**Background**

Crop-spraying contractors work small, scattered fields from a pickup. They need a folding, battery-powered octocopter that two people can lift out, open, fill and fly within minutes. We expect to build 500 a year.

**Goals**

- Carry 16 L (16 kg) of spray liquid.
- Hover for 0.12 h (about 7 minutes) with a full tank, on a 44.4 V supply, drawing about 4.9 kW.
- Empty the tank within one such flight, and stop dripping when spraying stops.
- Open, fold and change the battery without tools.
- Show the pilot the view ahead, and sense rising ground and tall crop in the flight path.

**Constraints**

- Folded, it fits a bay of 1,050 x 1,050 mm, 750 mm high, with everything fitted that stays on in transport.
- Ready to fly, its propeller tips stay within a circle of 2.6 m, the size of the contractors' landing mats.
- With battery and an empty tank it weighs at most 23 kg.
- It survives a fully loaded landing at twice its weight, one side touching first.
- It works in sunlight, dust and spray mist, and is rinsed with low-pressure water. Spray liquids include acids and salts. Electronics stay dry.
- The battery must come off for charging, and removing or unplugging it must leave the aircraft dead.
- Factory cost is at most 3,000 US dollars without battery and charger. Tooling must pay back at 500 aircraft a year.

Processes and suppliers are open.

## Design

**What 16 litres asks of eight rotors**

I budget 20 kg for the aircraft with its battery, so it takes off at 36 kg. Each rotor then lifts 4.5 kg in hover. For control and gusts I size each for 8 kg (78.5 N), or 64 kg in all, 1.8 times the weight.

That gives the main load cases:
- Motor arm: 78.5 N x 0.465 m = 36.5 N m at its hinge.
- Landing on one side: 36 kg x 9.81 x 2 / 2 legs = 353 N a leg.

**A ring that opens to 2.3 m and folds to 0.92 m**

Propellers of 762 mm would hover on less power. Eight of them with 36 mm between tips need a circle of about 2.85 m, which is over the limit. I take 601 mm.

Eight straight arms hinged at the body's corners would each be about 680 mm long. Folded level along the body's sides, they reach some 590 mm from the centre, and the bay allows 525. Folded down, they are longer than the 520 mm between arm height and ground.

So four fixed tubes run out diagonally, and each carries a fork with two 465 mm arms, hinged 428 mm from the centre. Open, each arm stands 38° from its tube. Opposite rotors are 1,712 mm apart and neighbours 638 or 673 mm, which leaves at least 36 mm between tips. Folded, one arm of each pair lies outside and the other inside, so the outer four must open first.

**Tubes and the centre frame**

Two rotors load a fixed tube with 157 N x 0.644 m = 101 N m at its outer clamp. A 40 x 37 mm carbon tube has a section modulus of 1,683 mm³, so it sees 60 MPa. At the 3 mm drain hole further out the local stress may triple to about 125 MPa, and at the 8.1 mm cross-bolt holes to about 165 MPa. Woven carbon bears some 500 MPa if half its fibres run lengthwise, which the order must state. The 30 x 28 mm motor tube sees 48 MPa where it leaves its socket.

One 5 mm centre plate, working over a width of 150 mm, would bend at about 160 MPa. I split the same metal into a 3 mm and a 2 mm plate, 49 mm apart, with the tube clamps between them. The moment becomes about 2 kN in each plate, or 16 MPa beside the upper plate's windows.

Carbon sheet would save about 0.3 kg. The mass limit allows that much, so cost decides for laser-cut 6061.

Each tube lies in two split clamps. Their 0.8 mm split stays open, so the M4 bolts always squeeze the tube. A pin in the inner clamp keys it, where the tube is hardly bent.

**A hinge that does not carry the flight load**

A latch at the hinge alone would leave 36.5 N m to cheeks 30 mm apart, about 1.2 kN. Instead the arm swings into a half-round stub 75 mm long, which is also its open stop. That cuts the couple to about 0.5 kN.

A shoe on the arm completes the round. Stub and shoe carry half turns of one M43 x 4 thread. A sleeve slides 72 mm, then turns six times by hand, and its cone draws both halves together. The hinge bolt runs in plastic bushes through a hollow aluminium knuckle, so the leads pass inside.

**Rotor, motor and blade**

Hover takes 612 W a rotor. At 85% motor efficiency and about 4,050 rpm that is 1.2 N m, against a continuous rating of 1.8. Full thrust at 5,400 rpm needs about 2.2 N m, against a peak of 3.1. A 150 KV motor therefore drives directly, without a reducer. Its 8 mm shaft runs in two 688 bearings, and the lower one takes the thrust. These figures need a thrust stand.

Motor and speed controller share one die-cast pod. The motor is open to cooling air and drains through slots at its foot. The controller sits below in a finned room with a sealed seam and two small drain holes.

A 36.5 g blade pulls about 1,530 N at full speed, or 17 MPa across its eye. At the bore that may triple to 51 MPa, so fatigue and creep in damp nylon must be worked out before flight, and the eye thickened if they govern. Disc springs hold each blade by friction, and a foam holder secures the folded tips.

**Liquid, battery and legs**

The tank hangs between four splayed carbon legs under the frame, with its filler on a nose at the front. The battery lies on the tank's deck, between moulded ribs and under two straps.

Hover draws 4,900 W / 44.4 V = 110 A. In 0.12 h that is 13.2 Ah, so I buy a 16 Ah pack.

A 5 L/min pump feeds four flat-fan nozzles under the side rotors. At 3 bar they pass about 0.59 L/min each, so 16 L takes 6.8 minutes. Anti-drip valves close them. The fittings at both ends of the carbon drop tubes are plastic, so no metal shares the liquid with the carbon.

In a one-sided landing, 109 N acts across each leg, 0.466 m below its socket. That gives 51 N m and 110 MPa in the 22 x 19 mm tube, before the tank's brackets help.

**Processes at 500 aircraft a year**

- Plates, strap bars and the radar bracket are laser-cut and need no tool.
- Clamps and propeller hubs are milled. The eight lower clamp halves are all alike.
- Pod halves, leg sockets, tank brackets and skid tees are die-cast A380, at 2,000 to 4,000 a year. They need draft, and their bearing seats and leg bores are machined.
- Forks, shoes, sleeves and blades are moulded in PA6-GF30. Half threads let stub and shoe leave their tools without an unscrewing core.
- Canopy and belly are moulded in ASA, for sunlight.
- The tank is rotomoulded HDPE. At 500 a year a blow mould is harder to pay back. Shrinkage scatters the moulded-in inserts, so several attached parts have slots.
- Carbon tubes, stators, magnet rings, controllers, pump, nozzles and avionics are bought.

**Leads and hoses across eight hinges**

A distribution board on the lower plate feeds each arm through a 60 A plug. Two power leads and a signal lead run inside the tubes. Rubber bungs close the fixed tube at the bay and the motor tube at the pod.

The hoses to the four spraying arms stay outside and hang in slack loops under the hinges. The two 25 mm² battery leads enter the belly through glands.

**Building it and getting back in**

The lower plate comes first, with saddles, board, belly and leg sockets. Then come the fixed tubes with their forks, and the tank with its legs. Each finished arm enters its fork half open and is bolted at once. Its leads are drawn into the open bay and get their plugs there. The upper plate, flight controller and canopy close it.

For service, the canopy comes off with four screws from below. A pod opens with six, and its motor plug can be pulled while the halves stand apart.

**Check against the brief**

- 16 L: to be confirmed by filling the first tank.
- 0.12 h at 4.9 kW: to be tested. It uses 83% of the pack's rated charge.
- Tank emptied in one flight: to be tested. By calculation it takes 6.8 of 7.2 minutes, which leaves little for take-off and landing. Size 02 tips, at 0.79 L/min each, would cut it to 5.1 minutes. Dripping is to be tested too.
- No tools: met. Sleeves, blade holders, straps and battery plug all work by hand. Opening within minutes is still to be timed.
- Folded size: met, about 920 x 920 x 665 mm with the satellite antenna, in a bay of 1,050 x 1,050 x 750 mm.
- Open circle: met, 2.31 m of the 2.6 m allowed.
- Mass: 20 kg estimated, to be weighed.
- Landing at twice the weight: to be tested. Only the leg tube is worked out here. Each leg also puts 353 N x 0.156 m = 55 N m into the 3 mm lower plate, so plate, sockets and brackets must be calculated first.
- Sunlight, mist, dust, spray chemicals and rinsing: to be tested. Acids attack nylon, so forks, blades and drop fittings may need another plastic.
- View and sensing: to be tested. A camera looks ahead. The radar looks 17° down for ground and crop, and does not guard against wires at flight height.
- Dead without battery: met. Pulling its plug is the only isolation, and the motors are otherwise disarmed by radio.
- Cost: not costed, and the tooling's payback isn't shown. Both need quotes, also for the five casting dies and the moulds. Aluminium plates, repeated pieces, bought tubes and the rotomoulded tank serve it.

There are two more weak spots, and both stay open. No sensor tells whether a sleeve is locked, so the pilot must check all eight. An arm left unlocked can swing out of its stub in flight, so before release the aircraft needs an interlock that keeps all motors from arming until all eight sleeves are screwed fully home. That need is missed, and the model does not have the interlock. Still to be worked out are a sealed sensor at each hinge, its leads to the flight controller, and a circuit in which a broken lead also blocks arming. The sensor must tell a sleeve that is fully home from one left part of a turn short, at 4 mm a turn, and that takes a trial with worn and dirty threads. The root clamp bolts need a torque driver set to 2 N m, because overtightening loads the thin clamps and the tube. Even at 2 N m a clamp's two bolts press with about 5 kN, and what the tube's 1.5 mm wall bears there must be established before release.

design.py (build123d, millimetres) builds the pieces and their assembly, and ends with product, the parts list, where each made piece names the folder of its shop programs. Its other words: bodies: what moves as one, the first standing still; joins: how the copies of a body hold; joints: a tree, each at 0 in the pose drawn; stops: copies that meet at the end of a range; cables: drawn only; order: each copy with the way it comes from, and how far; show: about six seconds of the product at work; yearly: how many are made in a year; spec: the ratings, loads, sizes and flows of such a product; drives: what moves each axis; tools: tool points with their payload; balances: it walks, flies, swims or balances; tolerances: datums, sizes and fits that matter, by piece. Part 1 of 4:

FILE: design.py
"""Eight-rotor folding crop sprayer with a 16 L tank, drawn folded. The filler cap is at the front, -y."""
import copy
import functools
import math

from build123d import *


# Airframe
ARM_Z = 520  # height of all tube axes
DIAGONALS = (225, 315, 45, 135)
FIXED_D, FIXED_BORE, FIXED_FROM = 40, 37, 85
HINGE_R, HINGE_Y = 428, 32.5
ARM_D, ARM_BORE, ARM_LENGTH = 30, 28, 465  # the length runs from hinge pin to rotor axis
OPEN, FOLD_OUTER, FOLD_INNER = 38, 123, 139  # angles between motor arm and fixed tube

# Centre frame
CLAMP_R, CLAMP_W, CLAMP_T, CLAMP_PITCH, SADDLE_H, ROOT_CAP_H = (95, 150), 58, 14, 48, 23, 26
CLAMP_GAP = 0.8  # the bolts take 2 N m; the split stays open on the smallest tube, so that they always squeeze it
CAP_SINK, PLATE_PITCH, LOWER_T, UPPER_T = 10, 32, 3, 2
ROOT_PIN_D, ROOT_PIN_L, ROOT_PIN_SEAT, ROOT_PIN_HOLE = 4, 8, 4.05, 4.1  # one pin, in the inner cap, keys each tube where it is not bent
DECK_Z = ARM_Z - SADDLE_H  # top of the lower plate
UNDER_Z = DECK_Z - LOWER_T
UPPER_Z = ARM_Z + ROOT_CAP_H
LOWER_PLAN = [(0, -130), (64, -130), (92, -144), (144, -92), (144, -49), (114, -36), (114, 36), (144, 49), (144, 92), (92, 144), (64, 130), (0, 130)]
UPPER_PLAN = [(0, -94), (46, -94), (87, -135), (135, -87), (94, -46), (94, 46), (135, 87), (87, 135), (46, 94), (0, 94)]
WINDOW_R, WINDOW_SIZE = 62, (34, 54)
GLANDS, GLAND_WINDOW = [(-35, 110), (0, 110), (80, 10)], 24  # for plus, minus, and the leads of pump and radar
GLAND_D, GLAND_HOLE, GLAND_FLATS, GLAND_H, GLAND_THREAD = 20, 20.2, 25, 27, 8
PLATE_BUSH = (20, GLAND_WINDOW + 0.06, 6, 27)  # bore, outside, length, flange
POWER_D, SIGNAL_D = 3.6, 2  # the leads of a motor
BUNG_L, BUNG_WALL, BUNG_FACE, BUNG_FLANGE, BUNG_GRIP, LEAD_GRIP = 7, 2.5, 4, 2, 0.4, 0.15  # the grips are the squeeze a side, in the tube and on a lead
ROOT_LEADS = [(POWER_D, 10, 4), (POWER_D, 4, 9), (SIGNAL_D, 5.5, -4)]  # diameter, sideways and up, where one arm's leads pass the bung of their fixed tube
POD_LEADS = [(POWER_D, 0, 0), (POWER_D, -5.8, 0), (SIGNAL_D, 5, 0)]  # the same in the bung of a motor tube
TUBE_DRAIN_X, TUBE_DRAIN_D = -84, 3  # under each fixed tube, from the hinge line
LEADS_D, LEAD_TIES = 7, (360, 270)  # the leads of pump and radar, tied along the right legs
BOARD_W, BOARD_CORNER, BOARD_T, BOARD_LIFT = 120, 17, 3.2, 5
BOARD_HOLES = [(54, 0), (-54, 0), (24, -54), (-24, -54), (0, 54)]
SOCKET_R, SOCKET_Y, XT60_PITCH, XT60_HOLE = 48, 9.5, 7.2, 4.5  # XT60 footprint
XT60_SIZE, XT30_SIZE = (8, 16, 22), (5.2, 10.2, 16)
SIGNAL_R, SIGNAL_Y, BUS_AT = 62, 5.5, (0, 0)  # throttle plugs and the flight controller's plug
THROTTLE_PLUG, BUS_PLUG = (5.75, 4.95, 7.3), (15.75, 4.95, 7.3)  # surface-mount JST GH, mated
AUX_SOCKETS, XT30_PITCH, XT30_HOLE = [(9, -52), (-9, -52)], 5, 1.8  # XT30 footprint
TERMINALS, TERMINAL_W, TERMINAL_H, TERMINAL_THREAD = [(-11, 29), (11, 29)], 16, 12, 10  # pressed in; the battery leads are screwed on them
TERMINAL_ROWS, TERMINAL_PITCH, TERMINAL_PIN, TERMINAL_HOLE = 6, 2.54, 1.12, 1.5
MAIN_LEAD_D, LUG_W, LUG_T, LUG_L = 10, 13, 2.5, 30  # leads of 25 mm2, and their crimped lugs
FC_SIZE, PAD_T = (42, 56, 16), 3
PMU_SIZE, PMU_AT = (46, 30, 14), (-4, -96)
RECEIVER_SIZE, RECEIVER_AT = (34, 48, 14), (-92, 0)

# Canopy and belly
SHELL_WALL, SHELL_DRAFT = 2.6, 3
SKIRT_T, LIP_PLAY, LIP_H, STRIP_T, STRIP_ROOM = 1.2, 0.15, 3, 1.5, 1  # the belly's lip stands inside the canopy's skirt, under a sponge strip
SHOULDER_PLAN = [(52, -126), (70, -151), (98, -151), (150, -99), (154, 0), (150, 99), (98, 151), (70, 151), (52, 126)]
GATE_W, GATE_ROOM = 14, 0.6  # the canopy's gate, and the relief for its stub in the belly's rim
SHOULDER_CORNER, SHOULDER_EDGE = 13, 7
SPINE_W, SPINE_L, SPINE_EDGE = 170, 280, 6
CROWN_R, SHOULDER_TOP, SPINE_TOP = 520, 60, 53
BELLY_DEPTH, BELLY_FLAT, BELLY_SIDE, BELLY_EDGE = 44, 112, 28, 5
FACET_R = 176  # the corner faces, from the centre
GROMMET_D, GROMMET_NECK, GROMMET_LIP, GROOVE_D = 54, 48, 4, 2.6
SHELL_POSTS, POST_TOP = [(x, y) for x in (-128, 128) for y in (-20, 20)], 26
BELLY_BOSSES = [(sx * x, sy * y) for x, y in ((102, 32), (56, 116)) for sx in (-1, 1) for sy in (-1, 1)]
WELL, WELL_CORNER, WELL_SEAL, WELL_GAP = (93, 139.5, 54.5, 94), 6, (4, 3), 2  # round a leg socket: x and y from, to; its seal's width and thickness
DRAINS, DRAIN_D = [(-80, -60), (80, -60)], 2
CAMERA_Z, CAMERA_W, CAMERA_H, CAMERA_L, CAMERA_PITCH = 504, 94, 30, 40, 40
WHIP_Y, WHIP_Z, WHIP_REACH, WHIP_L = 70, 511, 28, 84
MAST_R, MAST_D, MAST_FOOT, MAST_TOP, PUCK_D, PUCK_H, PUCK_LEAD_Z = 226, 4, 32, 127, 68, 18, 6
TIE_R, ARM_TIE, RISER_TIE = 287, 330, 394
HOSE_D, SUCTION_D = 6, 10

# Y-junction, from the middle of the hinge line
MOUTH_X, TUBE_END_X, SOCKET_D, COLLAR_D, CROSS_BOLTS = -76, -13, 46, 49, (-61, -20)
CROSS_SLEEVE, CROSS_HOLE = (8, 5.3, 45.2), 8.1  # clocks the housing on its tube, and keeps each cross bolt from crushing it
HOUSING_H, HOUSING_WALL, WEB_X, WEB_BEND, SWING_R = 19, 4, 6, 28, 15.8
FORK_H, FORK_DRAFT, FORK_HOLE = 15.22, 0.5, 5.1  # the inner faces of the cheeks between which an arm swings
COVER_T, COVER_R, COVER_FRONT, COVER_REAR, RIDGE_Z = 2.2, 16.5, 27, (-69.5, 15), 26
COVER_RIBS, COVER_RIB_W, COVER_RIB_H = [((-21, 32), (-38, 13)), ((-15, 28), (-28, 13))], 1.8, 0.7  # on each wing, from end to end
STUB_L, STUB_ROOT, STUB_TIP, STUB_CONE, STUB_LIP, STUB_GUSSET = 75, 38.6, 34, 52, 2, 21
LOCK_D, LOCK_PITCH, LOCK_MID, LOCK_FLANK = 43, 4, 41, 30  # M43 x 4
CREST_D, CREST_W = 41.5, 0.6  # the ridges of stub and shoe have 0.38 of play on each flank of the sleeve's thread
SHOE_FROM, SHOE_TO, SHOE_SEAT, SHOE_HOLE = 24, 66, 17.5, 3.1
KNUCKLE_TAIL, KNUCKLE_HEAD, KNUCKLE_END, KNUCKLE_BORE, KNUCKLE_FLAT, GLUE = 9, 12, 56, 19, 14.2, 0.1
HINGE_BUSH, BUSH_FLANGE = (5, 7, 15, 11), 1  # bore, outside, length, flange; a pair sheathes each hinge bolt
SLEEVE_D, SLEEVE_L, SLEEVE_TAIL, SLEEVE_RIBS = 50, 62, 10, 40
SLEEVE_BORE, SLEEVE_THREAD, SLEEVE_RELIEF = 38.8, 23, 29
SLEEVE_AT, SLEEVE_LOCKED = 118, 22
HOLDER_AT, HOLDER_T, HOLDER_W, HOLDER_TOP, HOLDER_FOOT, HOLDER_MOUTH, HOLDER_GRIP = 216, 20, 72, 77, 28, 20, 0.8
SLOT_Y, SLOT_W, SLOT_H = 17.5, 31, 10

# Motor pod, from the rotor axis at the tube's height
POD_D, POD_DECK, POD_WALL, SHROUD_D, SHROUD_BORE, SHROUD_TOP = 72, 12, 2.5, 70.8, 65.6, 36.5
INLETS, INLET_ARC, INLET_H, INLET_END = (60, 120, 240, 300), 20, 2.5, 32  # slots at the shroud's foot let air in and water out
INLET_R = SHROUD_BORE / 2 + INLET_END / 2 - 2
PEG_X, PEG_D, PEG_L, PEG_HOLE = -68, 5, 2.5, 5.1  # a peg in each half sets the pod upright on its tube, and keeps it there
POD_TAIL, POD_STOP, POD_NECK, POD_DEPTH, POD_FOOT = -96, -40, 36, 14, 19
BOSS_D, BOSS_DEPTH, BOSS_THREAD, DROP_SCREWS = 7, 23, 7.5, [(x, y) for x in (-10, 10) for y in (-11, 11)]  # where a drop fitting is bolted on
NOSE_X, NOSE_W, LAMP_W, LAMP_H = 47, 38, 30, 8
FIN_T, FIN_PITCH, FIN_W = 2.2, 5, 44
EAR_SCREWS, EAR_H, EAR_D = [(x, y) for x in (-91, -83) for y in (-19.5, 19.5)], 7, 8.4
POD_SCREWS, POD_THREAD, POD_GAP, POD_SEAL_T = [(14, -25), (14, 25)], 7.5, 1, 1.5
POD_SEAL_LAP, POD_DRAINS = 16, [(27.5, 6), (-27.5, -6)]  # the seal's legs lie against the tube; two holes between the fins drain the floor
WIRE_HOLE, WIRE_HOLE_D, PHASE_D, PHASE_R = (-14, -19.5), 10.5, 3.5, 2.5
POST_D, STATOR_SEAT, POST_TOP_Z, POST_BORE = 24, 23.95, 34, 14
BEARING_ID, BEARING_OD, BEARING_W, INNER_RING_D, BALL_D = 8, 16, 5, 10.6, 2  # 688, sealed, with C3 play
BEARING_SEATS, JOURNALS, BELL_SEAT = (15.99, 16.01), (7.99, 8.005), 8.04  # the lower bearing is tight in the mount, the upper one on the shaft
PRELOAD_DISC, PRELOAD_FREE, PRELOAD_GAP = (15.8, 8.2, 0.25), 2.2, 1.7  # four discs under the floating upper bearing give 14 N and take up the stack
SHAFT_NECK, SHAFT_NECK_W = 7.6, 3  # clear of the discs
BEARING_Z = (POD_DECK - POD_WALL, POST_TOP_Z - BEARING_W)
STATOR_D, STATOR_H, STATOR_Z, SLOTS, POLES = 58, 16, 16.5, 24, 28
RING_ID, RING_OD, AIR_GAP = 61.8, 64.4, 0.4
BELL_D, BELL_Z, BELL_TOP, SHAFT_END = 69, 37, 42, 6
BELL_FOOT, BELL_BOSS, SHIELD_D, SHIELD_Z = POST_TOP_Z + 1, 10.4, 15.6, POST_TOP_Z + 0.3  # the bell bears on the upper bearing's inner ring, and shields its seal
PILOT_D, PILOT_PLAY, PILOT_H = 12, 0.02, 3  # the shaft's head centres the propeller hub
FAN_SLOTS, FAN_W, FAN_Z = 12, 10, 38.5  # slots under the bell pump air up through the stator
BELL_RECESS = (26, 58, 39.5)  # inside, outside, floor
CLIP_T, CLIP_GROOVE, CLIP_SLOT = 0.8, 7.6, 0.9  # DIN 471
CLIP_WASHER = (10, BEARING_ID + 0.05, 1)  # outside, bore, thickness; it bears on the inner ring only, and keeps the circlip off the seal
ESC_SIZE, ESC_AT, ESC_HEAD = (50, 36, 6), (-1, 2), (13, 32, 15)  # its plate, and the block at its tail that takes the leads and has the motor's socket
PHASE_PLUG, PHASE_NOSE, PHASE_PITCH, PHASE_Y = (21, 8, 15), (18, 6, 7), 6.3, 10  # MR60: width, height, length

# Propeller
HUB_SCREWS = [(x, y) for x in (-8, 8) for y in (-5, 5)]
HUB_BASE, HUB_PAD, HUB_W, HUB_FLANGE, PIVOT_Y, PILLAR_Y, PILLAR_D = 4, 11, 16, (24, 18), 26.5, 11.5, 6.6
PIVOT_D, PIVOT_L, PIVOT_HEAD, PIVOT_THREAD = 6, 18, (10, 3), (5, 6)  # a shoulder screw, borne by hub and bar
WASHER_T, ROOT_D, ROOT_T, BAR_T, BAR_BORE = 0.5, 22, 7, 4, 6.05
ROOT_BOSS, ROOT_STEP = 13, 0.5  # the eye is thickest round its bush
ROOT_BUSH, ROOT_BORE = (6, 8, 8, 12), 8.05  # bore, outside, length, flange; it is bonded in the reamed eye, and its flange takes the disc springs
ROOT_CORE, ROOT_GATE = 7.2, 3.8  # the cored hole in the eye, and its floor, through which the blade is filled
BLADE_Z = BELL_TOP + HUB_PAD + WASHER_T + ROOT_T / 2
SPRING_D, SPRING_BORE, SPRING_T, SPRING_FREE, SPRING_GAP = 12.5, 6.2, 0.35, 1.6, 1.15  # two disc springs DIN 2093 C set each blade's friction
BAR_Z = BLADE_Z + ROOT_T / 2 + BUSH_FLANGE + SPRING_GAP
TOE_IN, ROOT_SEAM, BLADE_STOPS = 2, 0.15, (211, 206)  # swung right round, a blade's trailing or leading edge meets the hub
# Distance from the pivot, leading edge, trailing edge, blade angle, thickness
BLADE = [(4.5, 9.5, -9.5, 0, 5.8), (15, 10.5, -12, 6, 5.8), (30, 13, -22, 18, 5.2), (53, 16, -32, 22, 4.4), (88, 16, -31, 18, 3.9), (138, 15, -26, 12.5, 3.3),
         (198, 14, -18, 9, 2.6), (248, 13, -13, 7.5, 2), (266, 11, -11, 7, 1.7), (274, 4, -7, 7, 1.3)]

# Nozzles, down from the pod's foot
DROP_D, DROP_BORE, FITTING_D, FITTING_L, FITTING_SOCKET, FITTING_PORT = 14, 12, 22, 46, 25, 12
FLANGE_D, FLANGE_T, DROP_WASHER = 37, 3.5, (7, 3.2, 0.5)
FITTING_DRAFT, FITTING_BORE, PORT_W, PORT_L = 0.6, 13, 13, 5.5
DROP_END, VALVE_L, NOZZLE_CAP_D, NOZZLE_CAP_H = 172, 48, 32, 20

# Landing gear
TRACK, SKID_Z, SKID_L, SKID_D, SKID_WALL, FOAM_D, FOAM_L, FOAM_Y = 556, 15, 502, 16, 1.5, 30, 108, 196
LEG_Y, LEG_D, LEG_BORE, SPLAY, RING_D, SLIT = 70, 22, 19, 18, 28, 2
LEG_FROM, TEE_H, TEE_L, TEE_D, SKID_BORE = 11, 36, 30, 22, 16.1
LEG_TOP = (UNDER_Z - SKID_Z) / math.cos(math.radians(SPLAY))  # along the leg, to the lower plate
LEG_CAP, LEG_GRIP, SOCKET_EAR = 14, 24, 17
LEG_SCREWS = [(5, 0), (-19, -7), (-19, 7)]  # outward and sideways from the leg's axis
BRACKET_H, TAB_REACH, TAB_T, TAB_W = 18, 38, 6, 14

# Tank
TANK_WALL, TANK_ROUND, NOTCH_ROUND, LEDGE_Z = 3, 12, 6, 230
SUMP, TANK_DECK = (50, 45, 132), 300
TANK_WAIST = [(x, y, z) for z in (214, 236) for x, y in ((146, -184), (172, -132), (172, 112), (108, 205))]
KEEL_FRONT, KEEL_REAR = TANK_WAIST[0], TANK_WAIST[3]
TANK_TOP = [(106, -176), (132, -124), (132, 104), (84, 197)]
CHIN_Z, NOSE_ROOT = 303, [(56, -205, 328), (96, -110, 282), (104, -176, 282), (110, -182, 232), (52, -240, 262), (96, -110, 232)]
FILLER_HOLE, OUTLET_HOLE, SUMP_Z = 92, 38, SUMP[2] - TANK_ROUND
INSERT_WALL, INSERT_L, INSERT_THREAD = 1.6, 13, 11.5  # blind inserts
FILLER_Y, NECK_D, NECK_WALL, NOSE_TOP, NECK_SEAT, NECK_TOP = -268, 108, 5, 340, 346, 365
CAP_D, CAP_H, CAP_WALL, CAP_RIBS, CAP_PITCH, GASKET_T, SQUEEZE = 114, 22, 2.5, 20, 3, 3, 1
CAP_THREAD, CAP_RELIEF = 1.6, 5  # depth of the caps' threads
LAND_D, LAND_H = 96, 1  # the turned face on which the filler's gasket lies
OUTLET_D, OUTLET_Z, OUTLET_CAP_H = 46, 100, 18
ELBOW_D, ELBOW_PITCH, ELBOW_BOSS = 13.16, 1.337, 12  # G1/4
STRAINER_D, STRAINER_SEAT = 39, 3
BAR_X, BAR_PITCH, BAR_LIFT, STRAP_BAR_W, STRAP_BAR_T = 96, 80, 3, 8, 4  # three feet
SPARE_INSERTS = [(-28, 190), (28, 190)]
FOOT_SLOT, PUMP_HOLE, PUMP_WASHER = (7, 4.5), 6.6, (12, 4.3, 1.6)  # room for the scatter of the tank's shrinkage
PUMP_AT, PUMP_HOLES = 108, [(x, y) for x in (-31, 31) for y in (-24, 24)]
RADAR_SIZE, RADAR_TILT, RADAR_AT, RADAR_PITCH, RADAR_FEET_X = (62, 42, 24), 17, 156, 40, 38
SHEET_T, BEND_R, RADAR_LEG, RADAR_LEG_W, RADAR_HEEL = 1.5, 1.5, 34, 54, 22
RADAR_EARS, RADAR_NOTCH = (88, 12), (34, 2)  # across the bracket's lower end; in the radar's lower edge
BATTERY, BATTERY_Y, BATTERY_EDGE, STRAP_W, STRAP_T, STRAP_PITCH = (163, 224, 90), 25, 4, 25, 1.2, 100  # a cased 12S 16 Ah pack, on the deck between the strap bars
STOP_RIB, STOP_PLAY = (140, 24, 14), 1.5  # across the deck, before and behind the battery
PLUG_AT, PLUG_SIZE, PLUG_L, PLUG_IN, POLE_PITCH = (-45, 60), (52, 24), 42, 18, 24  # in the battery's rear face

ADD, CUT, KEEP = Mode.ADD, Mode.SUBTRACT, Mode.INTERSECT


def sin(a):
    return math.sin(math.radians(a))


def cos(a):
    return math.cos(math.radians(a))


def tan(a):
    return math.tan(math.radians(a))


def polar(r, a, about=(0, 0)):
    return (about[0] + r * cos(a), about[1] + r * sin(a))


def both_sides(half):
    """A whole outline from its right half."""
    return half + [(-x, y) for x, y in half[::-1] if x]


def outline(points, radius=0, plane=Plane.XY):
    """A sketch through the points, with rounded corners."""
    ahead = points[1:] + points[:1]
    if sum(a[0] * b[1] - a[1] * b[0] for a, b in zip(points, ahead)) < 0:
        return outline(points[::-1], radius, plane)
    face = Face(Wire.make_polygon(points))
    corners = [Vector(b) for a, b, c in zip(points[-1:] + points, points, ahead) if (Vector(b) - Vector(a)).get_angle(Vector(c) - Vector(b)) > 0.5]
    if radius:
        face = face.fillet_2d(radius, [v for v in face.vertices() if any((Vector(v) - p).length < 0.01 for p in corners)])
    return plane * face


def oblong(x0, x1, y0, y1, radius=0, plane=Plane.XY):
    return outline([(x0, y0), (x1, y0), (x1, y1), (x0, y1)], radius, plane)


def level(z):
    return Plane.XY.offset(z)


def block(x0, x1, y0, y1, z0, z1):
    return Solid.make_box(x1 - x0, y1 - y0, z1 - z0, Plane((x0, y0, z0)))


def rod(d, a, b, far_d=None):
    """A cylinder, or a cone, from point to point."""
    run = Vector(b) - Vector(a)
    plane = Plane(a, z_dir=run)
    return Solid.make_cone(d / 2, far_d / 2, run.length, plane) if far_d else Solid.make_cylinder(d / 2, run.length, plane)


def post(d, z0, z1, at=(0, 0), draft=0):
    """An upright pin of diameter d at z0, which narrows toward z1 by its draft."""
    return rod(d, (*at, z0), (*at, z1), d - 2 * abs(z1 - z0) * tan(draft) if draft else None)


def section(points):
    """A half section (radius, z), to revolve about Z."""
    return outline(points, plane=Plane.XZ)


def tube(d, bore, z0, z1):
    with BuildPart() as piece:
        with BuildSketch(level(z0)):
            Circle(d / 2)
            Circle(bore / 2, mode=CUT)
        extrude(amount=z1 - z0)
    return piece.part


def pattern(feature, places):
    return [place * copy.deepcopy(feature) for place in places]


def round_about(count, start=0):
    return [Rot(0, 0, start + 360 / count * k) for k in range(count)]


def facing(at, way, x=None):
    """A place whose z points that way."""
    return Plane(at, x_dir=x, z_dir=way).location


def where(place, *point):
    return tuple((place * Pos(*point)).position)


def toward(place, *way):
    return tuple((place * Pos(*way)).position - place.position)


FLIP = Rot(180, 0, 0)


# ---------------------------------------------------------------- standard parts
HEADS = {"ISO4762": {3: (5.5, 3), 4: (7, 4), 5: (8.5, 5)}, "ISO7380": {3: (5.7, 1.65), 4: (7.6, 2.2), 5: (9.5, 2.75), 6: (10.5, 3.3)}, "TAPPING": {3.5: (6.7, 2.9)}}
NUTS = {3: (5.5, 2.4, 4), 5: (8, 4.7, 6.2)}


@functools.cache
def make_screw(standard, d, length):
    head, high = HEADS[standard][d]
    crown = [(head / 2, 0.9 * high), (0.45 * head, high)] if standard == "ISO4762" else [(head / 2, 0.15 * high), (0.4 * head, 0.65 * high), (0.24 * head, high)]
    with BuildPart() as screw:
        revolve(section([(0, -length), (0.38 * d, -length), (d / 2, 0.12 * d - length), (d / 2, 0), (head / 2, 0), *crown, (0, high)]), Axis.Z)
        with BuildSketch(level(high)):
            RegularPolygon(0.38 * d if standard == "ISO4762" else 0.3 * d, 6, major_radius=False)
        extrude(amount=-0.55 * high, mode=CUT)
    return screw.part


@functools.cache
def make_locknut(d):
    flats, body, high = NUTS[d]
    with BuildPart() as nut:
        with BuildSketch():
            RegularPolygon(flats / 2, 6, major_radius=False)
        extrude(amount=body)
        add(post(0.93 * flats, body, high, draft=15))
        Hole(d / 2)
    return nut.part


def make_spacer():
    return tube(6, 3.2, 0, BOARD_LIFT)


def make_dowel(d, length):
    with BuildPart() as dowel:
        add(post(d, 0, length))
        chamfer(dowel.edges().filter_by(GeomType.CIRCLE), d / 10)
    return dowel.part


def make_disc_spring():
    """A pair with their rims together, at its free height, about its middle."""
    r, bore, h = SPRING_D / 2, SPRING_BORE / 2, SPRING_FREE / 2
    with BuildPart() as spring:
        revolve(section([(bore, h), (bore, h - SPRING_T), (r - 0.1, 0), (bore, SPRING_T - h), (bore, -h), (r, -SPRING_T), (r, SPRING_T)]), Axis.Z)
    return spring.part


def ball_track(play=0):
    # The balls, which hold the two rings together, are drawn as one band
    return tube(BEARING_OD - 1, (BEARING_ID + BEARING_OD) / 2 - BALL_D - 2 * play, (BEARING_W - BALL_D) / 2 - play, (BEARING_W + BALL_D) / 2 + play)


def make_bearing_inner_ring():
    with BuildPart() as ring:
        add(tube(INNER_RING_D, BEARING_ID, 0, BEARING_W))
        add(ball_track(0.02), mode=CUT)
    return ring.part


def make_bearing_outer_ring():
    """With the balls and the two seals."""
    with BuildPart() as ring:
        add([tube(BEARING_OD, INNER_RING_D + 0.1, 0, BEARING_W), ball_track()])
    return ring.part


def make_circlip():
    with BuildPart() as clip:
        with BuildSketch():
            with Locations((0, 0.3)):
                Circle(CLIP_GROOVE / 2 + 1.2)
            with Locations((0, -4.6)):
                Rectangle(6.6, 3.6)
            Circle(CLIP_GROOVE / 2, mode=CUT)
            with Locations((0, -5)):
                Rectangle(1.8, 6, mode=CUT)
            with Locations((-2.1, -5.3), (2.1, -5.3)):
                Circle(0.6, mode=CUT)
        extrude(amount=CLIP_T)
    return clip.part


def insert_body(d):
    """Two knurled bands with a waist between them: it can neither turn nor pull out of the plastic round it."""
    outside = d + 2 * INSERT_WALL
    with BuildPart() as body:
        add(post(outside, 0, -INSERT_L))
        chamfer(body.edges().group_by(Axis.Z)[0], 1.2)
        add(tube(outside + 1, outside - 1.4, -0.65 * INSERT_L, -0.4 * INSERT_L), mode=CUT)
    return body.part


def make_tank_insert(d):
    with BuildPart() as insert:
        add(insert_body(d))
        add(post(d, 0, -INSERT_THREAD), mode=CUT)
    return insert.part


def make_flanged_bush(bore, outside, length, flange, thick=BUSH_FLANGE):
    """The flange lies on z = 0, the body below it."""
    with BuildPart() as bush:
        revolve(section([(bore / 2, thick - length), (outside / 2 - 0.25, thick - length), (outside / 2, thick - length + 0.6), (outside / 2, 0), (flange / 2, 0),
                         (flange / 2, thick), (bore / 2 + 0.4, thick), (bore / 2, thick - 0.4)]), Axis.Z)
    return bush.part


def make_shoulder_screw():
    """The shoulder's end lies on z = 0."""
    head, high = PIVOT_HEAD
    with BuildPart() as screw:
        add([post(PIVOT_THREAD[0], 0, -PIVOT_THREAD[1]), post(PIVOT_D - 0.02, 0, PIVOT_L), post(head, PIVOT_L, PIVOT_L + high)])
        chamfer([screw.edges().group_by(Axis.Z)[k][0] for k in (0, -1)], 0.5)
        with BuildSketch(level(PIVOT_L + high)):
            RegularPolygon(1.5, 6, major_radius=False)
        extrude(amount=-2.2, mode=CUT)
    return screw.part


def make_preload_spring():
    """Two pairs with their bores together, at their free height."""
    (d, bore, t), h = PRELOAD_DISC, PRELOAD_FREE / 4
    r, b = d / 2, bore / 2
    with BuildPart() as spring:
        revolve(section([(r, 0), (r, t), (b + 0.2, h), (r, 2 * h - t), (r, 2 * h + t), (b + 0.2, 3 * h), (r, 4 * h - t), (r, 4 * h),
                         (b, 3 * h + t), (b, 3 * h - t), (r - 0.2, 2 * h), (b, h + t), (b, h - t)]), Axis.Z)
    return spring.part


def make_cable_gland():
    """Body, seal and dome nut; it stands on z = 0, and its thread points to -z."""
    with BuildPart() as gland:
        for z0, z1 in ((1, 6.5), (7.5, 17)):
            with BuildSketch(level(z0)):
                RegularPolygon(GLAND_FLATS / 2, 6, major_radius=False)
            extrude(amount=z1 - z0)
        add([post(GLAND_D, 0, -GLAND_THREAD), post(GLAND_FLATS - 1, 0, GLAND_H)])
        fillet(gland.edges().group_by(Axis.Z)[-1], 4.5)
        Hole(MAIN_LEAD_D / 2)
    return gland.part


def make_gland_nut():
    with BuildPart() as nut:
        with BuildSketch():
            RegularPolygon(GLAND_FLATS / 2 + 0.5, 6, major_radius=False)
            Circle(GLAND_D / 2, mode=CUT)
        extrude(amount=6)
    return nut.part


def make_cable_tie(d, held, width):
    """A nylon tie drawn tight round a tube and what it holds at +x."""
    x = (d + held) / 2
    lean = math.degrees(math.acos((d - held) / 2 / x))
    with BuildPart() as tie:
        for grow, mode in ((1.2, ADD), (0, CUT)):
            with BuildSketch(level(-width / 2)):
                Circle(d / 2 + grow)
                with Locations((x, 0)):
                    Circle(held / 2 + grow)
                add(outline([polar(d / 2 + grow, -lean), polar(held / 2 + grow, -lean, (x, 0)), polar(held / 2 + grow, lean, (x, 0)), polar(d / 2 + grow, lean)]))
            extrude(amount=width, mode=mode)
        add(block(x + held / 2 + 0.3, x + held / 2 + 4, -2.5, 2.5, -width / 2 - 0.8, width / 2 + 0.8))
    return tie.part


# ---------------------------------------------------------------- centre frame
SPOKES = [Pos(0, 0, ARM_Z) * Rot(0, 0, a) for a in DIAGONALS]
CLAMP_HOLES = [where(spoke, r, y, 0)[:2] for spoke in SPOKES for r in CLAMP_R for y in (-CLAMP_PITCH / 2, CLAMP_PITCH / 2)]
PLATE_HOLES = [where(spoke, r, y, 0)[:2] for spoke in SPOKES for r in CLAMP_R for y in (-PLATE_PITCH / 2, PLATE_PITCH / 2)]
LEG_X = TRACK / 2 - LEG_TOP * sin(SPLAY)
LEG_CORNERS = [(-1, -1), (1, -1), (1, 1), (-1, 1)]
LEG_HOLES = [(sx * (LEG_X + out), sy * LEG_Y + side) for sx, sy in LEG_CORNERS for out, side in LEG_SCREWS]
LOWER_HOLES = {4.5: CLAMP_HOLES + LEG_HOLES, 3.4: BOARD_HOLES, 3.8: BELLY_BOSSES, GLAND_WINDOW: GLANDS}


def make_lower_plate():
    with BuildPart() as plate:
        extrude(outline(both_sides(LOWER_PLAN), 8), LOWER_T)
        for d, places in LOWER_HOLES.items():
            with Locations(*places):
                Hole(d / 2)
    return plate.part


def make_upper_plate():
    with BuildPart() as plate:
        with BuildSketch():
            add(outline(both_sides(UPPER_PLAN), 8))
            with PolarLocations(WINDOW_R, 4, start_angle=45):
                RectangleRounded(*WINDOW_SIZE, 8, mode=CUT)
        extrude(amount=UPPER_T)
        with Locations(*PLATE_HOLES):
            Hole(4.5 / 2)
    return plate.part


def root_clamp(height):
    """Half of a tube clamp; the tube runs along z, the plate lies at +y."""
    with BuildPart() as clamp:
        with BuildSketch():
            add(oblong(-CLAMP_W / 2, CLAMP_W / 2, CLAMP_GAP / 2, height))
            Circle(FIXED_D / 2, mode=CUT)
        extrude(amount=CLAMP_T / 2, both=True)
    return clamp.part


SADDLE_FACE, ROOT_CAP_FACE = (Plane((0, height, 0), x_dir=(1, 0, 0), z_dir=(0, 1, 0)) for height in (SADDLE_H, ROOT_CAP_H))


def make_root_saddle():
    with BuildPart() as saddle:
        add(root_clamp(SADDLE_H))
        with Locations(SADDLE_FACE):
            with GridLocations(CLAMP_PITCH, 0, 2, 1):
                Hole(4 / 2)
    return saddle.part


def make_root_cap():
    """The outer cap, which bears the lift."""
    with BuildPart() as cap:
        add(root_clamp(ROOT_CAP_H))
        with Locations(ROOT_CAP_FACE):
            with GridLocations(CLAMP_PITCH, 0, 2, 1):
                CounterBoreHole(4.5 / 2, 7.5 / 2, CAP_SINK)
            with GridLocations(PLATE_PITCH, 0, 2, 1):
                Hole(4 / 2)
    return cap.part


def make_pinned_cap():
    """The inner cap, which carries the root pin."""
    with BuildPart() as cap:
        add(make_root_cap())
        with Locations(ROOT_CAP_FACE):
            Hole(ROOT_PIN_SEAT / 2)
    return cap.part


def make_fixed_tube():
    with BuildPart() as piece:
        add(Rot(0, 90, 0) * tube(FIXED_D, FIXED_BORE, FIXED_FROM - HINGE_R, TUBE_END_X))
        with Locations(*[(x, 0) for x in CROSS_BOLTS]):
            Hole(CROSS_HOLE / 2)
        add([post(ROOT_PIN_HOLE, 0, FIXED_D, (CLAMP_R[0] - HINGE_R, 0)), post(TUBE_DRAIN_D, 0, -FIXED_D, (TUBE_DRAIN_X, 0))], mode=CUT)
    return piece.part


def bung(bore, leads, flange=0):
    """A rubber cup that shuts a tube round its leads. The tube's end lies at z = 0, the tube below it, and y is up."""
    r, top = bore / 2 + BUNG_GRIP, BUNG_FLANGE if flange else 0
    rim = [(flange / 2, top), (flange / 2, 0)] if flange else []
    with BuildPart() as cup:
        revolve(section([(0, top), *rim, (r, 0), (r, 1.5 - BUNG_L), (r - 0.9, -BUNG_L), (r - BUNG_WALL, -BUNG_L), (r - BUNG_WALL, top - BUNG_FACE),
                         (0, top - BUNG_FACE)]), Axis.Z)
        for d, side, up in leads:
            with Locations((side, up)):
                Hole(d / 2 - LEAD_GRIP)
    return cup.part


def make_root_bung():
    """Keeps what enters the open forks out of the electronics bay."""
    return bung(FIXED_BORE, [(d, s * side, up) for d, side, up in ROOT_LEADS for s in (-1, 1)], FIXED_D)


def make_pod_bung():
    """Keeps what enters the hollow knuckle out of the controller's room."""
    return bung(ARM_BORE, POD_LEADS)


def make_grommet():
    r, lip = FIXED_D / 2 - 0.45, GROMMET_LIP
    with BuildPart() as grommet:
        revolve(section([(r, -6), (GROMMET_NECK / 2 - 0.5, -6), (GROMMET_NECK / 2, -5), (GROMMET_NECK / 2, 0), (GROMMET_D / 2, 0), (GROMMET_D / 2 - 0.2, lip),
                         (r, lip)]), Axis.Z)
        fillet(grommet.edges().group_by(Axis.Z)[-1].sort_by(SortBy.LENGTH)[-1], 3)
        with BuildSketch():  # takes the satellite antenna's lead, or drains the belly
            with Locations((FIXED_D / 2, 0)):
                SlotCenterToCenter(GROOVE_D, GROOVE_D)
        extrude(amount=10, both=True, mode=CUT)
    return grommet.part


def pillow_plans(inset):
    """Spine and shoulder on the seam plane, moved in by inset."""
    plans = oblong(-SPINE_W / 2, SPINE_W / 2, -SPINE_L / 2, SPINE_L / 2, SHOULDER_CORNER), outline(SHOULDER_PLAN, SHOULDER_CORNER)
    return [Face(plan.outer_wire().offset_2d(-inset)) if inset else plan for plan in plans]


def seam_band(outer, inner, z0, z1, draft=0):
    """A band round the seam, between two insets, which stops at each grommet."""
    with BuildPart() as band:
        for inset, mode, taper in ((outer, ADD, draft), (inner, CUT, 0)):
            spine, shoulder = pillow_plans(inset)
            for plan in (spine, shoulder, Rot(0, 0, 180) * shoulder):
                extrude(Pos(0, 0, z0) * plan, z1 - z0, dir=(0, 0, 1), taper=taper, mode=mode)
        add([Rot(0, 0, a) * block(FACET_R - 12, FACET_R + 10, -GROMMET_NECK / 2, GROMMET_NECK / 2, z0 - 1, z1 + 1) for a in DIAGONALS], mode=CUT)
    return band.part


@functools.cache
def shell_body(up, inset):
    """Canopy (up = 1) or belly (-1) as a solid on the seam plane, its skin moved in by inset: a spine between two shoulders."""
    pillows = []
    for plan, top, edge in zip(pillow_plans(inset), (SPINE_TOP, SHOULDER_TOP), (SPINE_EDGE, SHOULDER_EDGE)):
        with BuildPart() as pillow:
            extrude(plan, 70, dir=(0, 0, 1), taper=SHELL_DRAFT)
            if up > 0:
                with Locations(Location((0, 0, top - CROWN_R), (90, 90, 0))):
                    Sphere(CROWN_R - inset, mode=KEEP)
            else:
                deep = BELLY_DEPTH - inset - (top == SPINE_TOP)
                slope = (BELLY_DEPTH - BELLY_SIDE) / (SHOULDER_PLAN[3][0] - BELLY_FLAT)
                floor = outline([(-300, -120), (300, -120), (300, deep - slope * (300 - BELLY_FLAT + inset / 4)), (BELLY_FLAT - inset / 4, deep), (-300, deep)],
                                30 - inset, Plane.XZ)
                extrude(floor, 200, both=True, mode=KEEP)
            roof = pillow.faces().filter_by(lambda f: f.normal_at().Z > 0.5)
            fillet([e for e in roof.edges() if sum(any(e.is_same(g) for g in f.edges()) for f in roof) == 1], (edge if up > 0 else BELLY_EDGE) - inset)
        pillows.append(pillow.part)
    with BuildPart() as body:
        add(pillows)
        add(pattern(pillows[1], [Rot(0, 0, 180)]))
    return body.part if up > 0 else Rot(0, 180, 0) * body.part


def arm_notches():
    return [rod(GROMMET_NECK, (*polar(FACET_R - 12, a), 0), (*polar(FACET_R + 10, a), 0)) for a in DIAGONALS]


def make_canopy():
    with BuildPart() as canopy:
        add(shell_body(1, 0))
        add(shell_body(1, SHELL_WALL), mode=CUT)
        add(shell_body(1, SKIRT_T) & block(-200, 200, -200, 200, -1, LIP_H + STRIP_ROOM), mode=CUT)
        add(arm_notches(), mode=CUT)
        for at in SHELL_POSTS:  # screw bosses
            roof = SHOULDER_TOP - math.hypot(*at) ** 2 / (2 * CROWN_R)
            add(post(7, POST_TOP, SHOULDER_TOP, at, -1) & shell_body(1, SHELL_WALL / 2))
            add(post(2.8, POST_TOP, roof - 2.7, at, 0.5), mode=CUT)
    return canopy.part


def leg_wells(grow):
    """The openings for the leg sockets, which lean with them; grown, the collars that rise from them to the lower plate."""
    x0, x1, y0, y1 = WELL
    top = UNDER_Z - WELL_GAP - ARM_Z
    deep = BELLY_DEPTH + top + 1
    wells = []
    for sx, sy in LEG_CORNERS:
        rims = [oblong(*sorted((sx * (x0 - g), sx * (x1 + g + lean))), *sorted((sy * (y0 - g), sy * (y1 + g))), WELL_CORNER + g, level(z)).outer_wire()
                for z, g, lean in ((top, grow, 0), (top - deep, grow + deep * tan(1), deep * tan(SPLAY)))]
        wells.append(Solid.make_loft(rims, True))
    return wells


def belly_post_cores():
    return [post(10, -BELLY_DEPTH - 2, POST_TOP - SHELL_WALL, at, 1) for at in SHELL_POSTS] + [post(3.8, POST_TOP - 3, POST_TOP, at) for at in SHELL_POSTS]


def gate_relief():
    x, w = SHOULDER_PLAN[4][0], GATE_W / 2 + 1
    return block(x - SKIRT_T - LIP_PLAY, x + 1, -w, w, -GATE_ROOM, 0)


@functools.cache
def belly_moulding():
    with BuildPart() as belly:
        add(shell_body(-1, 0))
        add([shell_body(-1, SHELL_WALL), gate_relief()], mode=CUT)
        add([wall & shell_body(-1, SHELL_WALL / 2) for wall in leg_wells(SHELL_WALL)])
        add(arm_notches() + leg_wells(0), mode=CUT)
        add(seam_band(SKIRT_T + LIP_PLAY, SHELL_WALL, 0, LIP_H, SHELL_DRAFT))
        for at in SHELL_POSTS:
            add(post(14, -BELLY_DEPTH, POST_TOP, at, 1) & (shell_body(-1, 1) + block(-200, 200, -200, 200, -10, POST_TOP)))
        for at in BELLY_BOSSES:
            add(post(7.5, 1.5 - BELLY_DEPTH, -SADDLE_H - LOWER_T, at, 1))
            add(post(2.8, -SADDLE_H - LOWER_T, 4 - BELLY_DEPTH, at, 0.5), mode=CUT)
        add(belly_post_cores(), mode=CUT)
        add([post(d, -BELLY_DEPTH - 1, SHELL_WALL + 2 - BELLY_DEPTH, at) for d, places in ((GLAND_HOLE, GLANDS), (DRAIN_D, DRAINS)) for at in places], mode=CUT)
    return belly.part


CAMERA = facing((0, -SPINE_L / 2 + (ARM_Z - CAMERA_Z) * tan(SHELL_DRAFT), CAMERA_Z - ARM_Z), (0, -cos(SHELL_DRAFT), -sin(SHELL_DRAFT)), (1, 0, 0))
SIDE_TURN = math.degrees(math.atan2(SHOULDER_PLAN[4][0] - SHOULDER_PLAN[5][0], SHOULDER_PLAN[5][1]))
WHIP = Pos(WHIP_Y * tan(SIDE_TURN) - SHOULDER_PLAN[4][0], WHIP_Y, 0) * Rot(0, 0, -SIDE_TURN) * facing(((ARM_Z - WHIP_Z) * tan(SHELL_DRAFT), 0, WHIP_Z - ARM_Z),
        (-cos(SHELL_DRAFT), 0, -sin(SHELL_DRAFT)), (0, -1, 0))
BELLY_DRILLINGS = [(CAMERA * Pos(-CAMERA_PITCH / 2, 4), 3.4), (CAMERA * Pos(CAMERA_PITCH / 2, 4), 3.4), (CAMERA * Pos(0, 4), 7), (WHIP, 6.5)]


def make_belly():
    with BuildPart() as belly:
        add(belly_moulding())
        add([place * post(d, 2, -5) for place, d in BELLY_DRILLINGS], mode=CUT)
    return belly.part


def make_seam_strip(way):
    """The length of sponge that lies between two grommets, on that side of the canopy."""
    band = seam_band(SKIRT_T + 0.25, SHELL_WALL + 0.1, 0, STRIP_T)
    with BuildPart() as strip:
        add(band.solids().sort_by(way)[-1])
    return strip.part


def make_well_seal():
    """Closed-cell foam between a leg's well and the lower plate, about the well's middle."""
    (x0, x1, y0, y1), (width, thick) = WELL, WELL_SEAL
    with BuildPart() as seal:
        with BuildSketch():
            RectangleRounded(x1 - x0 + 2 * width, y1 - y0 + 2 * width, WELL_CORNER + width)
            RectangleRounded(x1 - x0, y1 - y0, WELL_CORNER, mode=CUT)
        extrude(amount=thick)
    return seal.part


def make_camera():
    """Camera with a lamp on each side; it looks along z."""
    with BuildPart() as camera:
        with BuildSketch():
            SlotOverall(CAMERA_W, CAMERA_H)
        extrude(amount=CAMERA_L)
        fillet(camera.edges().group_by(Axis.Z)[-1], 2)
        extrude(outline([(-32, 10), (32, 10), (24, 21), (-24, 21)], 1.5, level(3)), CAMERA_L - 5)
        add(post(18, CAMERA_L, CAMERA_L + 3, draft=10))
        add([post(12, CAMERA_L + 3, CAMERA_L + 2), *[post(22.2, CAMERA_L, CAMERA_L - 3, (x, 0)) for x in (-31, 31)]], mode=CUT)
        add([post(6, 0, 6, (0, 4)), *[post(3, 0, 8, (x, 4)) for x in (-CAMERA_PITCH / 2, CAMERA_PITCH / 2)]], mode=CUT)  # socket and threads
    return camera.part


def make_camera_lamp():
    with BuildPart() as lamp:
        add(post(22, 0, 3))
        fillet(lamp.edges().group_by(Axis.Z)[-1], 1)
    return lamp.part


def make_whip_antenna():
    """Knuckle antenna on an SMA bulkhead socket; z leaves the wall, the whip hangs toward -y."""
    with BuildPart() as whip:
        revolve(section([(0, -10), (3.175, -10), (3.175, 0), (3.8, 0), (3.8, WHIP_REACH), (0, WHIP_REACH)]), Axis.Z)
        with BuildSketch():
            RegularPolygon(4, 6, major_radius=False)
        extrude(amount=4)
        add(post(9, 5, 14))
        add(rod(9, (0, 5, WHIP_REACH), (0, 5 - WHIP_L, WHIP_REACH), 6.5))
    return whip.part


def make_whip_nut():
    with BuildPart() as nut:
        with BuildSketch():
            RegularPolygon(4, 6, major_radius=False)
            Circle(3.175, mode=CUT)
        extrude(amount=2)
    return nut.part


def make_mast_clamp():
    """A slit ring on the tube, which runs along x, with the mast's socket on top."""
    with BuildPart() as clamp:
        with BuildSketch(Plane.YZ):
            Circle(FIXED_D / 2 + 2.5)
            add(oblong(-FIXED_D / 2 - 12, -FIXED_D / 2, -5, 5, 1.5))
        extrude(amount=4.5, both=True)
        add(post(9, FIXED_D / 2, MAST_FOOT, draft=3))
        add([rod(FIXED_D, (-9, 0, 0), (9, 0, 0)), block(-9, 9, -40, 0, -SLIT / 2, SLIT / 2)], mode=CUT)
        add([post(MAST_D + 2 * GLUE, MAST_FOOT, FIXED_D / 2 + 2), post(3.4, -9, 9, (0, -FIXED_D / 2 - 7))], mode=CUT)
    return clamp.part


def make_mast():
    with BuildPart() as mast:
        add(post(MAST_D, FIXED_D / 2 + 2, MAST_TOP + 6))
    return mast.part


def make_satellite_antenna():
    r = PUCK_D / 2
    with BuildPart() as puck:
        revolve(section([(0, 0), (r - 3, 0), (r, 3), (r, 8), (r - 4, 13), (r - 11, PUCK_H - 2), (r - 12, PUCK_H - 3), (r - 13, PUCK_H - 1), (0, PUCK_H)]), Axis.Z)
        fillet([e for e in puck.edges().filter_by(GeomType.CIRCLE) if e.radius > r - 5], 4)
        add(rod(5, (r - 4, 0, PUCK_LEAD_Z), (r + 3, 0, PUCK_LEAD_Z)))  # strain relief
        add(post(MAST_D + 2 * GLUE, 0, 6), mode=CUT)
    return puck.part


def make_module(size, sockets):
    """A cased electronic unit with rows of sockets in its x faces."""
    with BuildPart() as module:
        extrude(oblong(-size[0] / 2, size[0] / 2, -size[1] / 2, size[1] / 2, 3), size[2])
        chamfer(module.edges().group_by(Axis.Z)[-1], 1)
        with Locations((0, 0, size[2] / 2)):
            with GridLocations(size[0], 11, 2, sockets):
                Box(4, 8, 4.5, mode=CUT)
    return module.part


def make_damping_pad():
    with BuildPart() as pad:
        extrude(oblong(2 - FC_SIZE[0] / 2, FC_SIZE[0] / 2 - 2, 2 - FC_SIZE[1] / 2, FC_SIZE[1] / 2 - 2, 4), PAD_T)
    return pad.part


BOARD_PLAN = both_sides([(BOARD_W / 2 - BOARD_CORNER, -BOARD_W / 2), (BOARD_W / 2, BOARD_CORNER - BOARD_W / 2), (BOARD_W / 2, BOARD_W / 2 - BOARD_CORNER),
                         (BOARD_W / 2 - BOARD_CORNER, BOARD_W / 2)])
MOTOR_SOCKETS = [Rot(0, 0, a) * Pos(SOCKET_R, side * SOCKET_Y) for a in DIAGONALS for side in (1, -1)]

SIGNAL_SOCKETS = [Rot(0, 0, a) * Pos(SIGNAL_R, side * SIGNAL_Y) for a in DIAGONALS for side in (1, -1)]
TERMINAL_PINS = [tuple((k - (TERMINAL_ROWS - 1) / 2) * TERMINAL_PITCH for k in (i, j)) for i in range(TERMINAL_ROWS) for j in range(TERMINAL_ROWS)]


def make_distribution_board():
    with BuildPart() as board:
        extrude(outline(BOARD_PLAN), BOARD_T)
        with Locations(*BOARD_HOLES):
            Hole(3.2 / 2)
        with Locations(*TERMINALS):
            with Locations(*TERMINAL_PINS):
                Hole(TERMINAL_HOLE / 2)
        with Locations(*MOTOR_SOCKETS):
            with GridLocations(0, XT60_PITCH, 1, 2):
                Hole(XT60_HOLE / 2)
        with Locations(*AUX_SOCKETS):
            with GridLocations(XT30_PITCH, 0, 2, 1):
                Hole(XT30_HOLE / 2)
    return board.part


def make_power_plug(size, pitch, pin):
    """A keyed two-pole plug in its board socket, the poles along y."""
    # Plug and socket are drawn as one
    w, l, h = size
    with BuildPart() as plug:
        extrude(outline([(-w / 2, -l / 2), (w / 2, -l / 2), (w / 2, l / 2 - w / 3), (w / 6, l / 2), (-w / 6, l / 2), (-w / 2, l / 2 - w / 3)]), h)
        add([post(pin - 0.2, 0, -BOARD_T - 1, (0, y)) for y in (-pitch / 2, pitch / 2)])
    return plug.part


def make_signal_plug(size):
    """A shrouded, keyed surface-mount socket with its plug, whose latch lies at +y."""
    # Plug and socket are drawn as one, without their solder tabs
    w, l, h = size
    with BuildPart() as plug:
        add([block(-w / 2, w / 2, -l / 2, l / 2 - 0.7, 0, h), block(-w / 4, w / 4, 0, l / 2, h / 3, h)])
    return plug.part


def make_power_terminal():
    """A tapped brass block whose square pins are pressed into the board; their corners cut into the plating of the holes."""
    with BuildPart() as terminal:
        extrude(oblong(-TERMINAL_W / 2, TERMINAL_W / 2, -TERMINAL_W / 2, TERMINAL_W / 2), TERMINAL_H)
        with BuildSketch():
            with Locations(*TERMINAL_PINS):
                Rectangle(TERMINAL_PIN, TERMINAL_PIN)
        extrude(amount=-BOARD_T - 0.3)
        add(post(6, TERMINAL_H, TERMINAL_H - TERMINAL_THREAD), mode=CUT)
    return terminal.part


LUG_AXIS = MAIN_LEAD_D / 2 + 0.5


def make_cable_lug():
    """The lead enters its barrel from +y."""
    with BuildPart() as lug:
        with BuildSketch():
            Circle(LUG_W / 2)
            add(oblong(-LUG_W / 2, LUG_W / 2, 0, LUG_W))
        extrude(amount=LUG_T)
        Hole(6.4 / 2)
        add(rod(2 * LUG_AXIS - 0.4, (0, LUG_W - 3, LUG_AXIS), (0, LUG_L, LUG_AXIS)))
    return lug.part


PACK_SOCKET = facing((PLUG_AT[0], BATTERY[1] / 2, PLUG_AT[1]), (0, 1, 0), (1, 0, 0))


def make_battery():
    w, l, h = BATTERY
    with BuildPart() as pack:
        add(block(-w / 2, w / 2, -l / 2, l / 2, 0, h))
        fillet(pack.edges(), BATTERY_EDGE)
        with BuildSketch(Plane(PACK_SOCKET)):
            SlotOverall(PLUG_SIZE[0] - 4.08, PLUG_SIZE[1] - 4.08)
        extrude(amount=-PLUG_IN - 1, mode=CUT)
    return pack.part


def make_battery_plug():
    """It enters along -z, and its two latches are squeezed to pull it."""
    l, w = PLUG_SIZE
    with BuildPart() as plug:
        with BuildSketch():
            SlotOverall(l - 4, w - 4)
        extrude(amount=-PLUG_IN)
        with BuildSketch():
            SlotOverall(l, w)
        extrude(amount=PLUG_L)
        extrude(oblong(-l / 2 - 3, l / 2 + 3, -5, 5, 1.5, level(2)), PLUG_L / 2)
        with GridLocations(POLE_PITCH, 0, 2, 1):  # each lead ends in its contact here
            Hole(MAIN_LEAD_D / 2)
    return plug.part


def make_battery_strap():
    """It lies taut over the battery and goes round a strap bar at each side."""
    w, h, r = BATTERY[0] / 2, BATTERY[2], BATTERY_EDGE
    inner, outer, top = BAR_X - STRAP_BAR_W / 2, BAR_X + STRAP_BAR_W / 2, BAR_LIFT + STRAP_BAR_T
    run, fall = outer - w + r, h - r - top
    lean = math.degrees(math.atan2(run, fall) - math.asin(r / math.hypot(run, fall)))
    with BuildPart() as strap:
        with BuildSketch(Plane.XZ):
            for t, mode in ((STRAP_T, ADD), (0, CUT)):
                add(outline(both_sides([(outer + t, -20), (outer + t, top + t * tan(lean / 2)), (w - r + (r + t) * tan(45 - lean / 2), h + t)]), r + t), mode=mode)
            add(oblong(-2 * BAR_X, 2 * BAR_X, -30, BAR_LIFT), mode=CUT)
            for t, mode in ((STRAP_T, ADD), (0, CUT)):
                add([oblong(*sorted((s * (inner - t), s * (outer + t))), BAR_LIFT - t, top + t, t) for s in (-1, 1)], mode=mode)
        extrude(amount=STRAP_W / 2, both=True)
    return strap.part


# ---------------------------------------------------------------- Y-junction and folding arm
BOTH_WAYS = (Location(), FLIP)
STUBS = [flip * Pos(0, HINGE_Y) * Rot(0, 0, OPEN) for flip in BOTH_WAYS]


def thread_ridge(turn=200):
    """A piece of the lock's helix about z, with its middle on +x."""
    r, root = CREST_D / 2, STUB_ROOT / 2 - 0.5
    foot = CREST_W / 2 + (r - root) * tan(LOCK_FLANK)
    helix = Edge.make_helix(LOCK_PITCH, LOCK_PITCH * turn / 360, r)
    ridge = Solid.sweep(section([(root, -foot), (r, -CREST_W / 2), (r, CREST_W / 2), (root, foot)]), Wire([helix]), is_frenet=True)
    return Pos(0, 0, -LOCK_PITCH * turn / 720) * Rot(0, 0, -turn / 2) * ridge


def lock_barrel(start, end, side, ridges):
    """The threaded and tapered barrel that the sleeve grips, about x: the stub is its -y side, the shoe its +y side. Each carries half turns of one helix."""
    root = STUB_ROOT / 2
    tip = root - (STUB_ROOT - STUB_TIP) / 2 * (end - STUB_CONE) / (STUB_L - STUB_CONE)
    with BuildPart() as barrel:
        revolve(outline([(start, 0), (start, -side * root), (STUB_CONE, -side * root), (end, -side * tip), (end, 0)]), Axis.X)
        if ridges:
            add(pattern(thread_ridge(), [facing((x, 0, 0), (1, 0, 0), (0, side, 0)) for x in ridges]))
        add(block(start - 1, end + 1, *((STUB_LIP, 30) if side < 0 else (-30, STUB_LIP + 0.3)), -30, 30), mode=CUT)
    return barrel.part


def cover_plan(grow=0):
    """The outline of a junction plate: round at each hinge, with an arc between them."""
    rim = [polar(COVER_R + grow, a, (0, HINGE_Y)) for a in (36, 80, 117)]
    far = [(x, -y) for x, y in rim[::-1]]
    arcs = [Edge.make_three_point_arc(*three) for three in (far, (far[2], (COVER_FRONT + grow, 0), rim[0]), rim)]
    tail = [rim[2], COVER_REAR, (COVER_REAR[0], -COVER_REAR[1]), far[0]]
    return Face(Wire(arcs + [Edge.make_line(a, b) for a, b in zip(tail, tail[1:])]))


def web_section(y, back, r):
    with BuildSketch(Plane.XZ.offset(-y)) as web:
        with Locations((WEB_X, 0)):
            Circle(r)
        add(oblong(back, WEB_X, -r, r))
    return web.sketch.face()


def fork_room(back, length=60):
    """The room between the cheeks, from the middle outward along y, and from back to the web's front wall."""
    ends = [(y, (y - HINGE_Y) * tan(FORK_DRAFT)) for y in (0, length)]
    return Solid.make_loft([web_section(y, back - grow, FORK_H + grow).outer_wire() for y, grow in ends], True)


def cheek_plan():
    """Each cheek lies just inside a junction plate, and ties the stubs' roots to the socket."""
    r = COVER_R - 0.3
    gusset = outline([(0, 0), (STUB_GUSSET, 0), (STUB_GUSSET, STUB_LIP), polar(r - 0.3, 45)])
    with BuildSketch() as plan:
        add(cover_plan(-0.3))
        add(oblong(WEB_X, 40, -60, 60), mode=CUT)
        with Locations((0, -HINGE_Y), (0, HINGE_Y)):
            Circle(r)
        add([STUBS[0] * gusset, -(STUBS[0] * gusset).mirror(Plane.XZ)])
    return plan.face()


def web_blend():
    """The web bends into a stub."""
    turn = 90 - OPEN
    y = HINGE_Y + WEB_X * tan(OPEN) - WEB_BEND * tan(turn / 2)
    return Solid.revolve(web_section(y, WEB_X - 2, HOUSING_H) & block(WEB_X, 40, 0, 60, -30, 30), -turn, Axis((WEB_X + WEB_BEND, y, 0), (0, 0, 1)))


def swing_room():
    """What the knuckle and the folded arm take from the socket's corner."""
    with BuildPart() as room:
        with BuildSketch():
            with Locations(Pos(0, HINGE_Y) * Rot(0, 0, FOLD_INNER) * Pos(15, 0)):
                SlotCenterToCenter(30, 2 * SWING_R)
        extrude(amount=FORK_H - 1, both=True)
        add(block(-60, TUBE_END_X + HOUSING_WALL + 1, 0, 80, -20, 20), mode=KEEP)
    return room.part


def stub_trough():
    """Where the open arm lies in its stub."""
    r = ARM_D / 2 + 0.05
    with BuildPart() as trough:
        add(rod(2 * r, (-5, 0, 0), (STUB_L + 2, 0, 0)))
        add(block(-5, STUB_L + 2, 0, 20, -r, r))
    return trough.part


def socket_bore():
    taper = (TUBE_END_X - MOUTH_X) * tan(0.55)
    r = FIXED_D / 2 + 0.05
    return Solid.revolve(outline([(MOUTH_X, 0), (MOUTH_X, r + taper + 0.6), (MOUTH_X + 0.8, r + taper), (TUBE_END_X, r), (TUBE_END_X, 11.8), (TUBE_END_X + 4.5, 11.5),
                                  (TUBE_END_X + 4.5, 0)]), 360, Axis.X)


def socket_skin():
    r = SOCKET_D / 2
    return [(TUBE_END_X + 2, r), (TUBE_END_X + 8, HOUSING_H - 1), (TUBE_END_X + 8, 0)]


@functools.cache
def make_y_housing():
    with BuildPart() as stub:
        add(lock_barrel(0, STUB_L, -1, [LOCK_MID + k * LOCK_PITCH for k in (-1, 0, 1)]))
        for z in (HOUSING_H, -HOUSING_H - 10):  # seats of the plates
            extrude(STUBS[0].inverse() * Pos(0, 0, z) * cover_plan(0.3), 10, dir=(0, 0, 1), mode=CUT)
    with BuildPart() as cheek:
        extrude(Pos(0, 0, HOUSING_H - 5) * cheek_plan(), 5, dir=(0, 0, 1), taper=2)
        add(pattern(fork_room(MOUTH_X), BOTH_WAYS), mode=CUT)
    with BuildPart() as housing:
        revolve(outline([(MOUTH_X, 0), (MOUTH_X, COLLAR_D / 2), (MOUTH_X + 4.5, COLLAR_D / 2), (MOUTH_X + 6, SOCKET_D / 2), *socket_skin()]), Axis.X)
        add(pattern(cheek.part, BOTH_WAYS))
        extrude(web_section(0, 0, HOUSING_H), HINGE_Y, both=True)
        add(pattern(web_blend(), BOTH_WAYS))
        add(pattern(stub.part, STUBS))
        for place, flip in zip(STUBS, BOTH_WAYS):
            add([place * stub_trough(), flip * fork_room(TUBE_END_X + HOUSING_WALL), flip * swing_room()], mode=CUT)
        add(socket_bore(), mode=CUT)
        mouth_draft = outline([(MOUTH_X - 1, -30), (MOUTH_X + 0.4, -30), (MOUTH_X, 0), (MOUTH_X + 0.4, 30), (MOUTH_X - 1, 30)], plane=Plane.XZ)
        extrude(mouth_draft, 30, both=True, mode=CUT)
        with Locations(*[(x, 0) for x in CROSS_BOLTS]):
            Hole(CROSS_HOLE / 2)
        with Locations((0, -HINGE_Y), (0, HINGE_Y)):
            Hole(FORK_HOLE / 2)
    return housing.part


def cover_hollow():
    """The saddle that lies on the socket, and the coring beside it."""
    with BuildPart() as hollow:
        revolve(outline([(MOUTH_X - 40, 0), (MOUTH_X - 40, SOCKET_D / 2), *socket_skin()]), Axis.X)
        tiers = [([(-60, 14), (-20, 33), (-9, 17)], HOUSING_H - 0.5), ([(-58, 13), (-21, 30), (-9.5, 16)], HOUSING_H + 1.3), ([(-50, 5), (-22, 10), (-14, 5)], RIDGE_Z - 3.8)]
        loft([outline([(x, -y) for x, y in half] + half[::-1], plane=level(z)) for half, z in tiers], ruled=True)
    return hollow.part
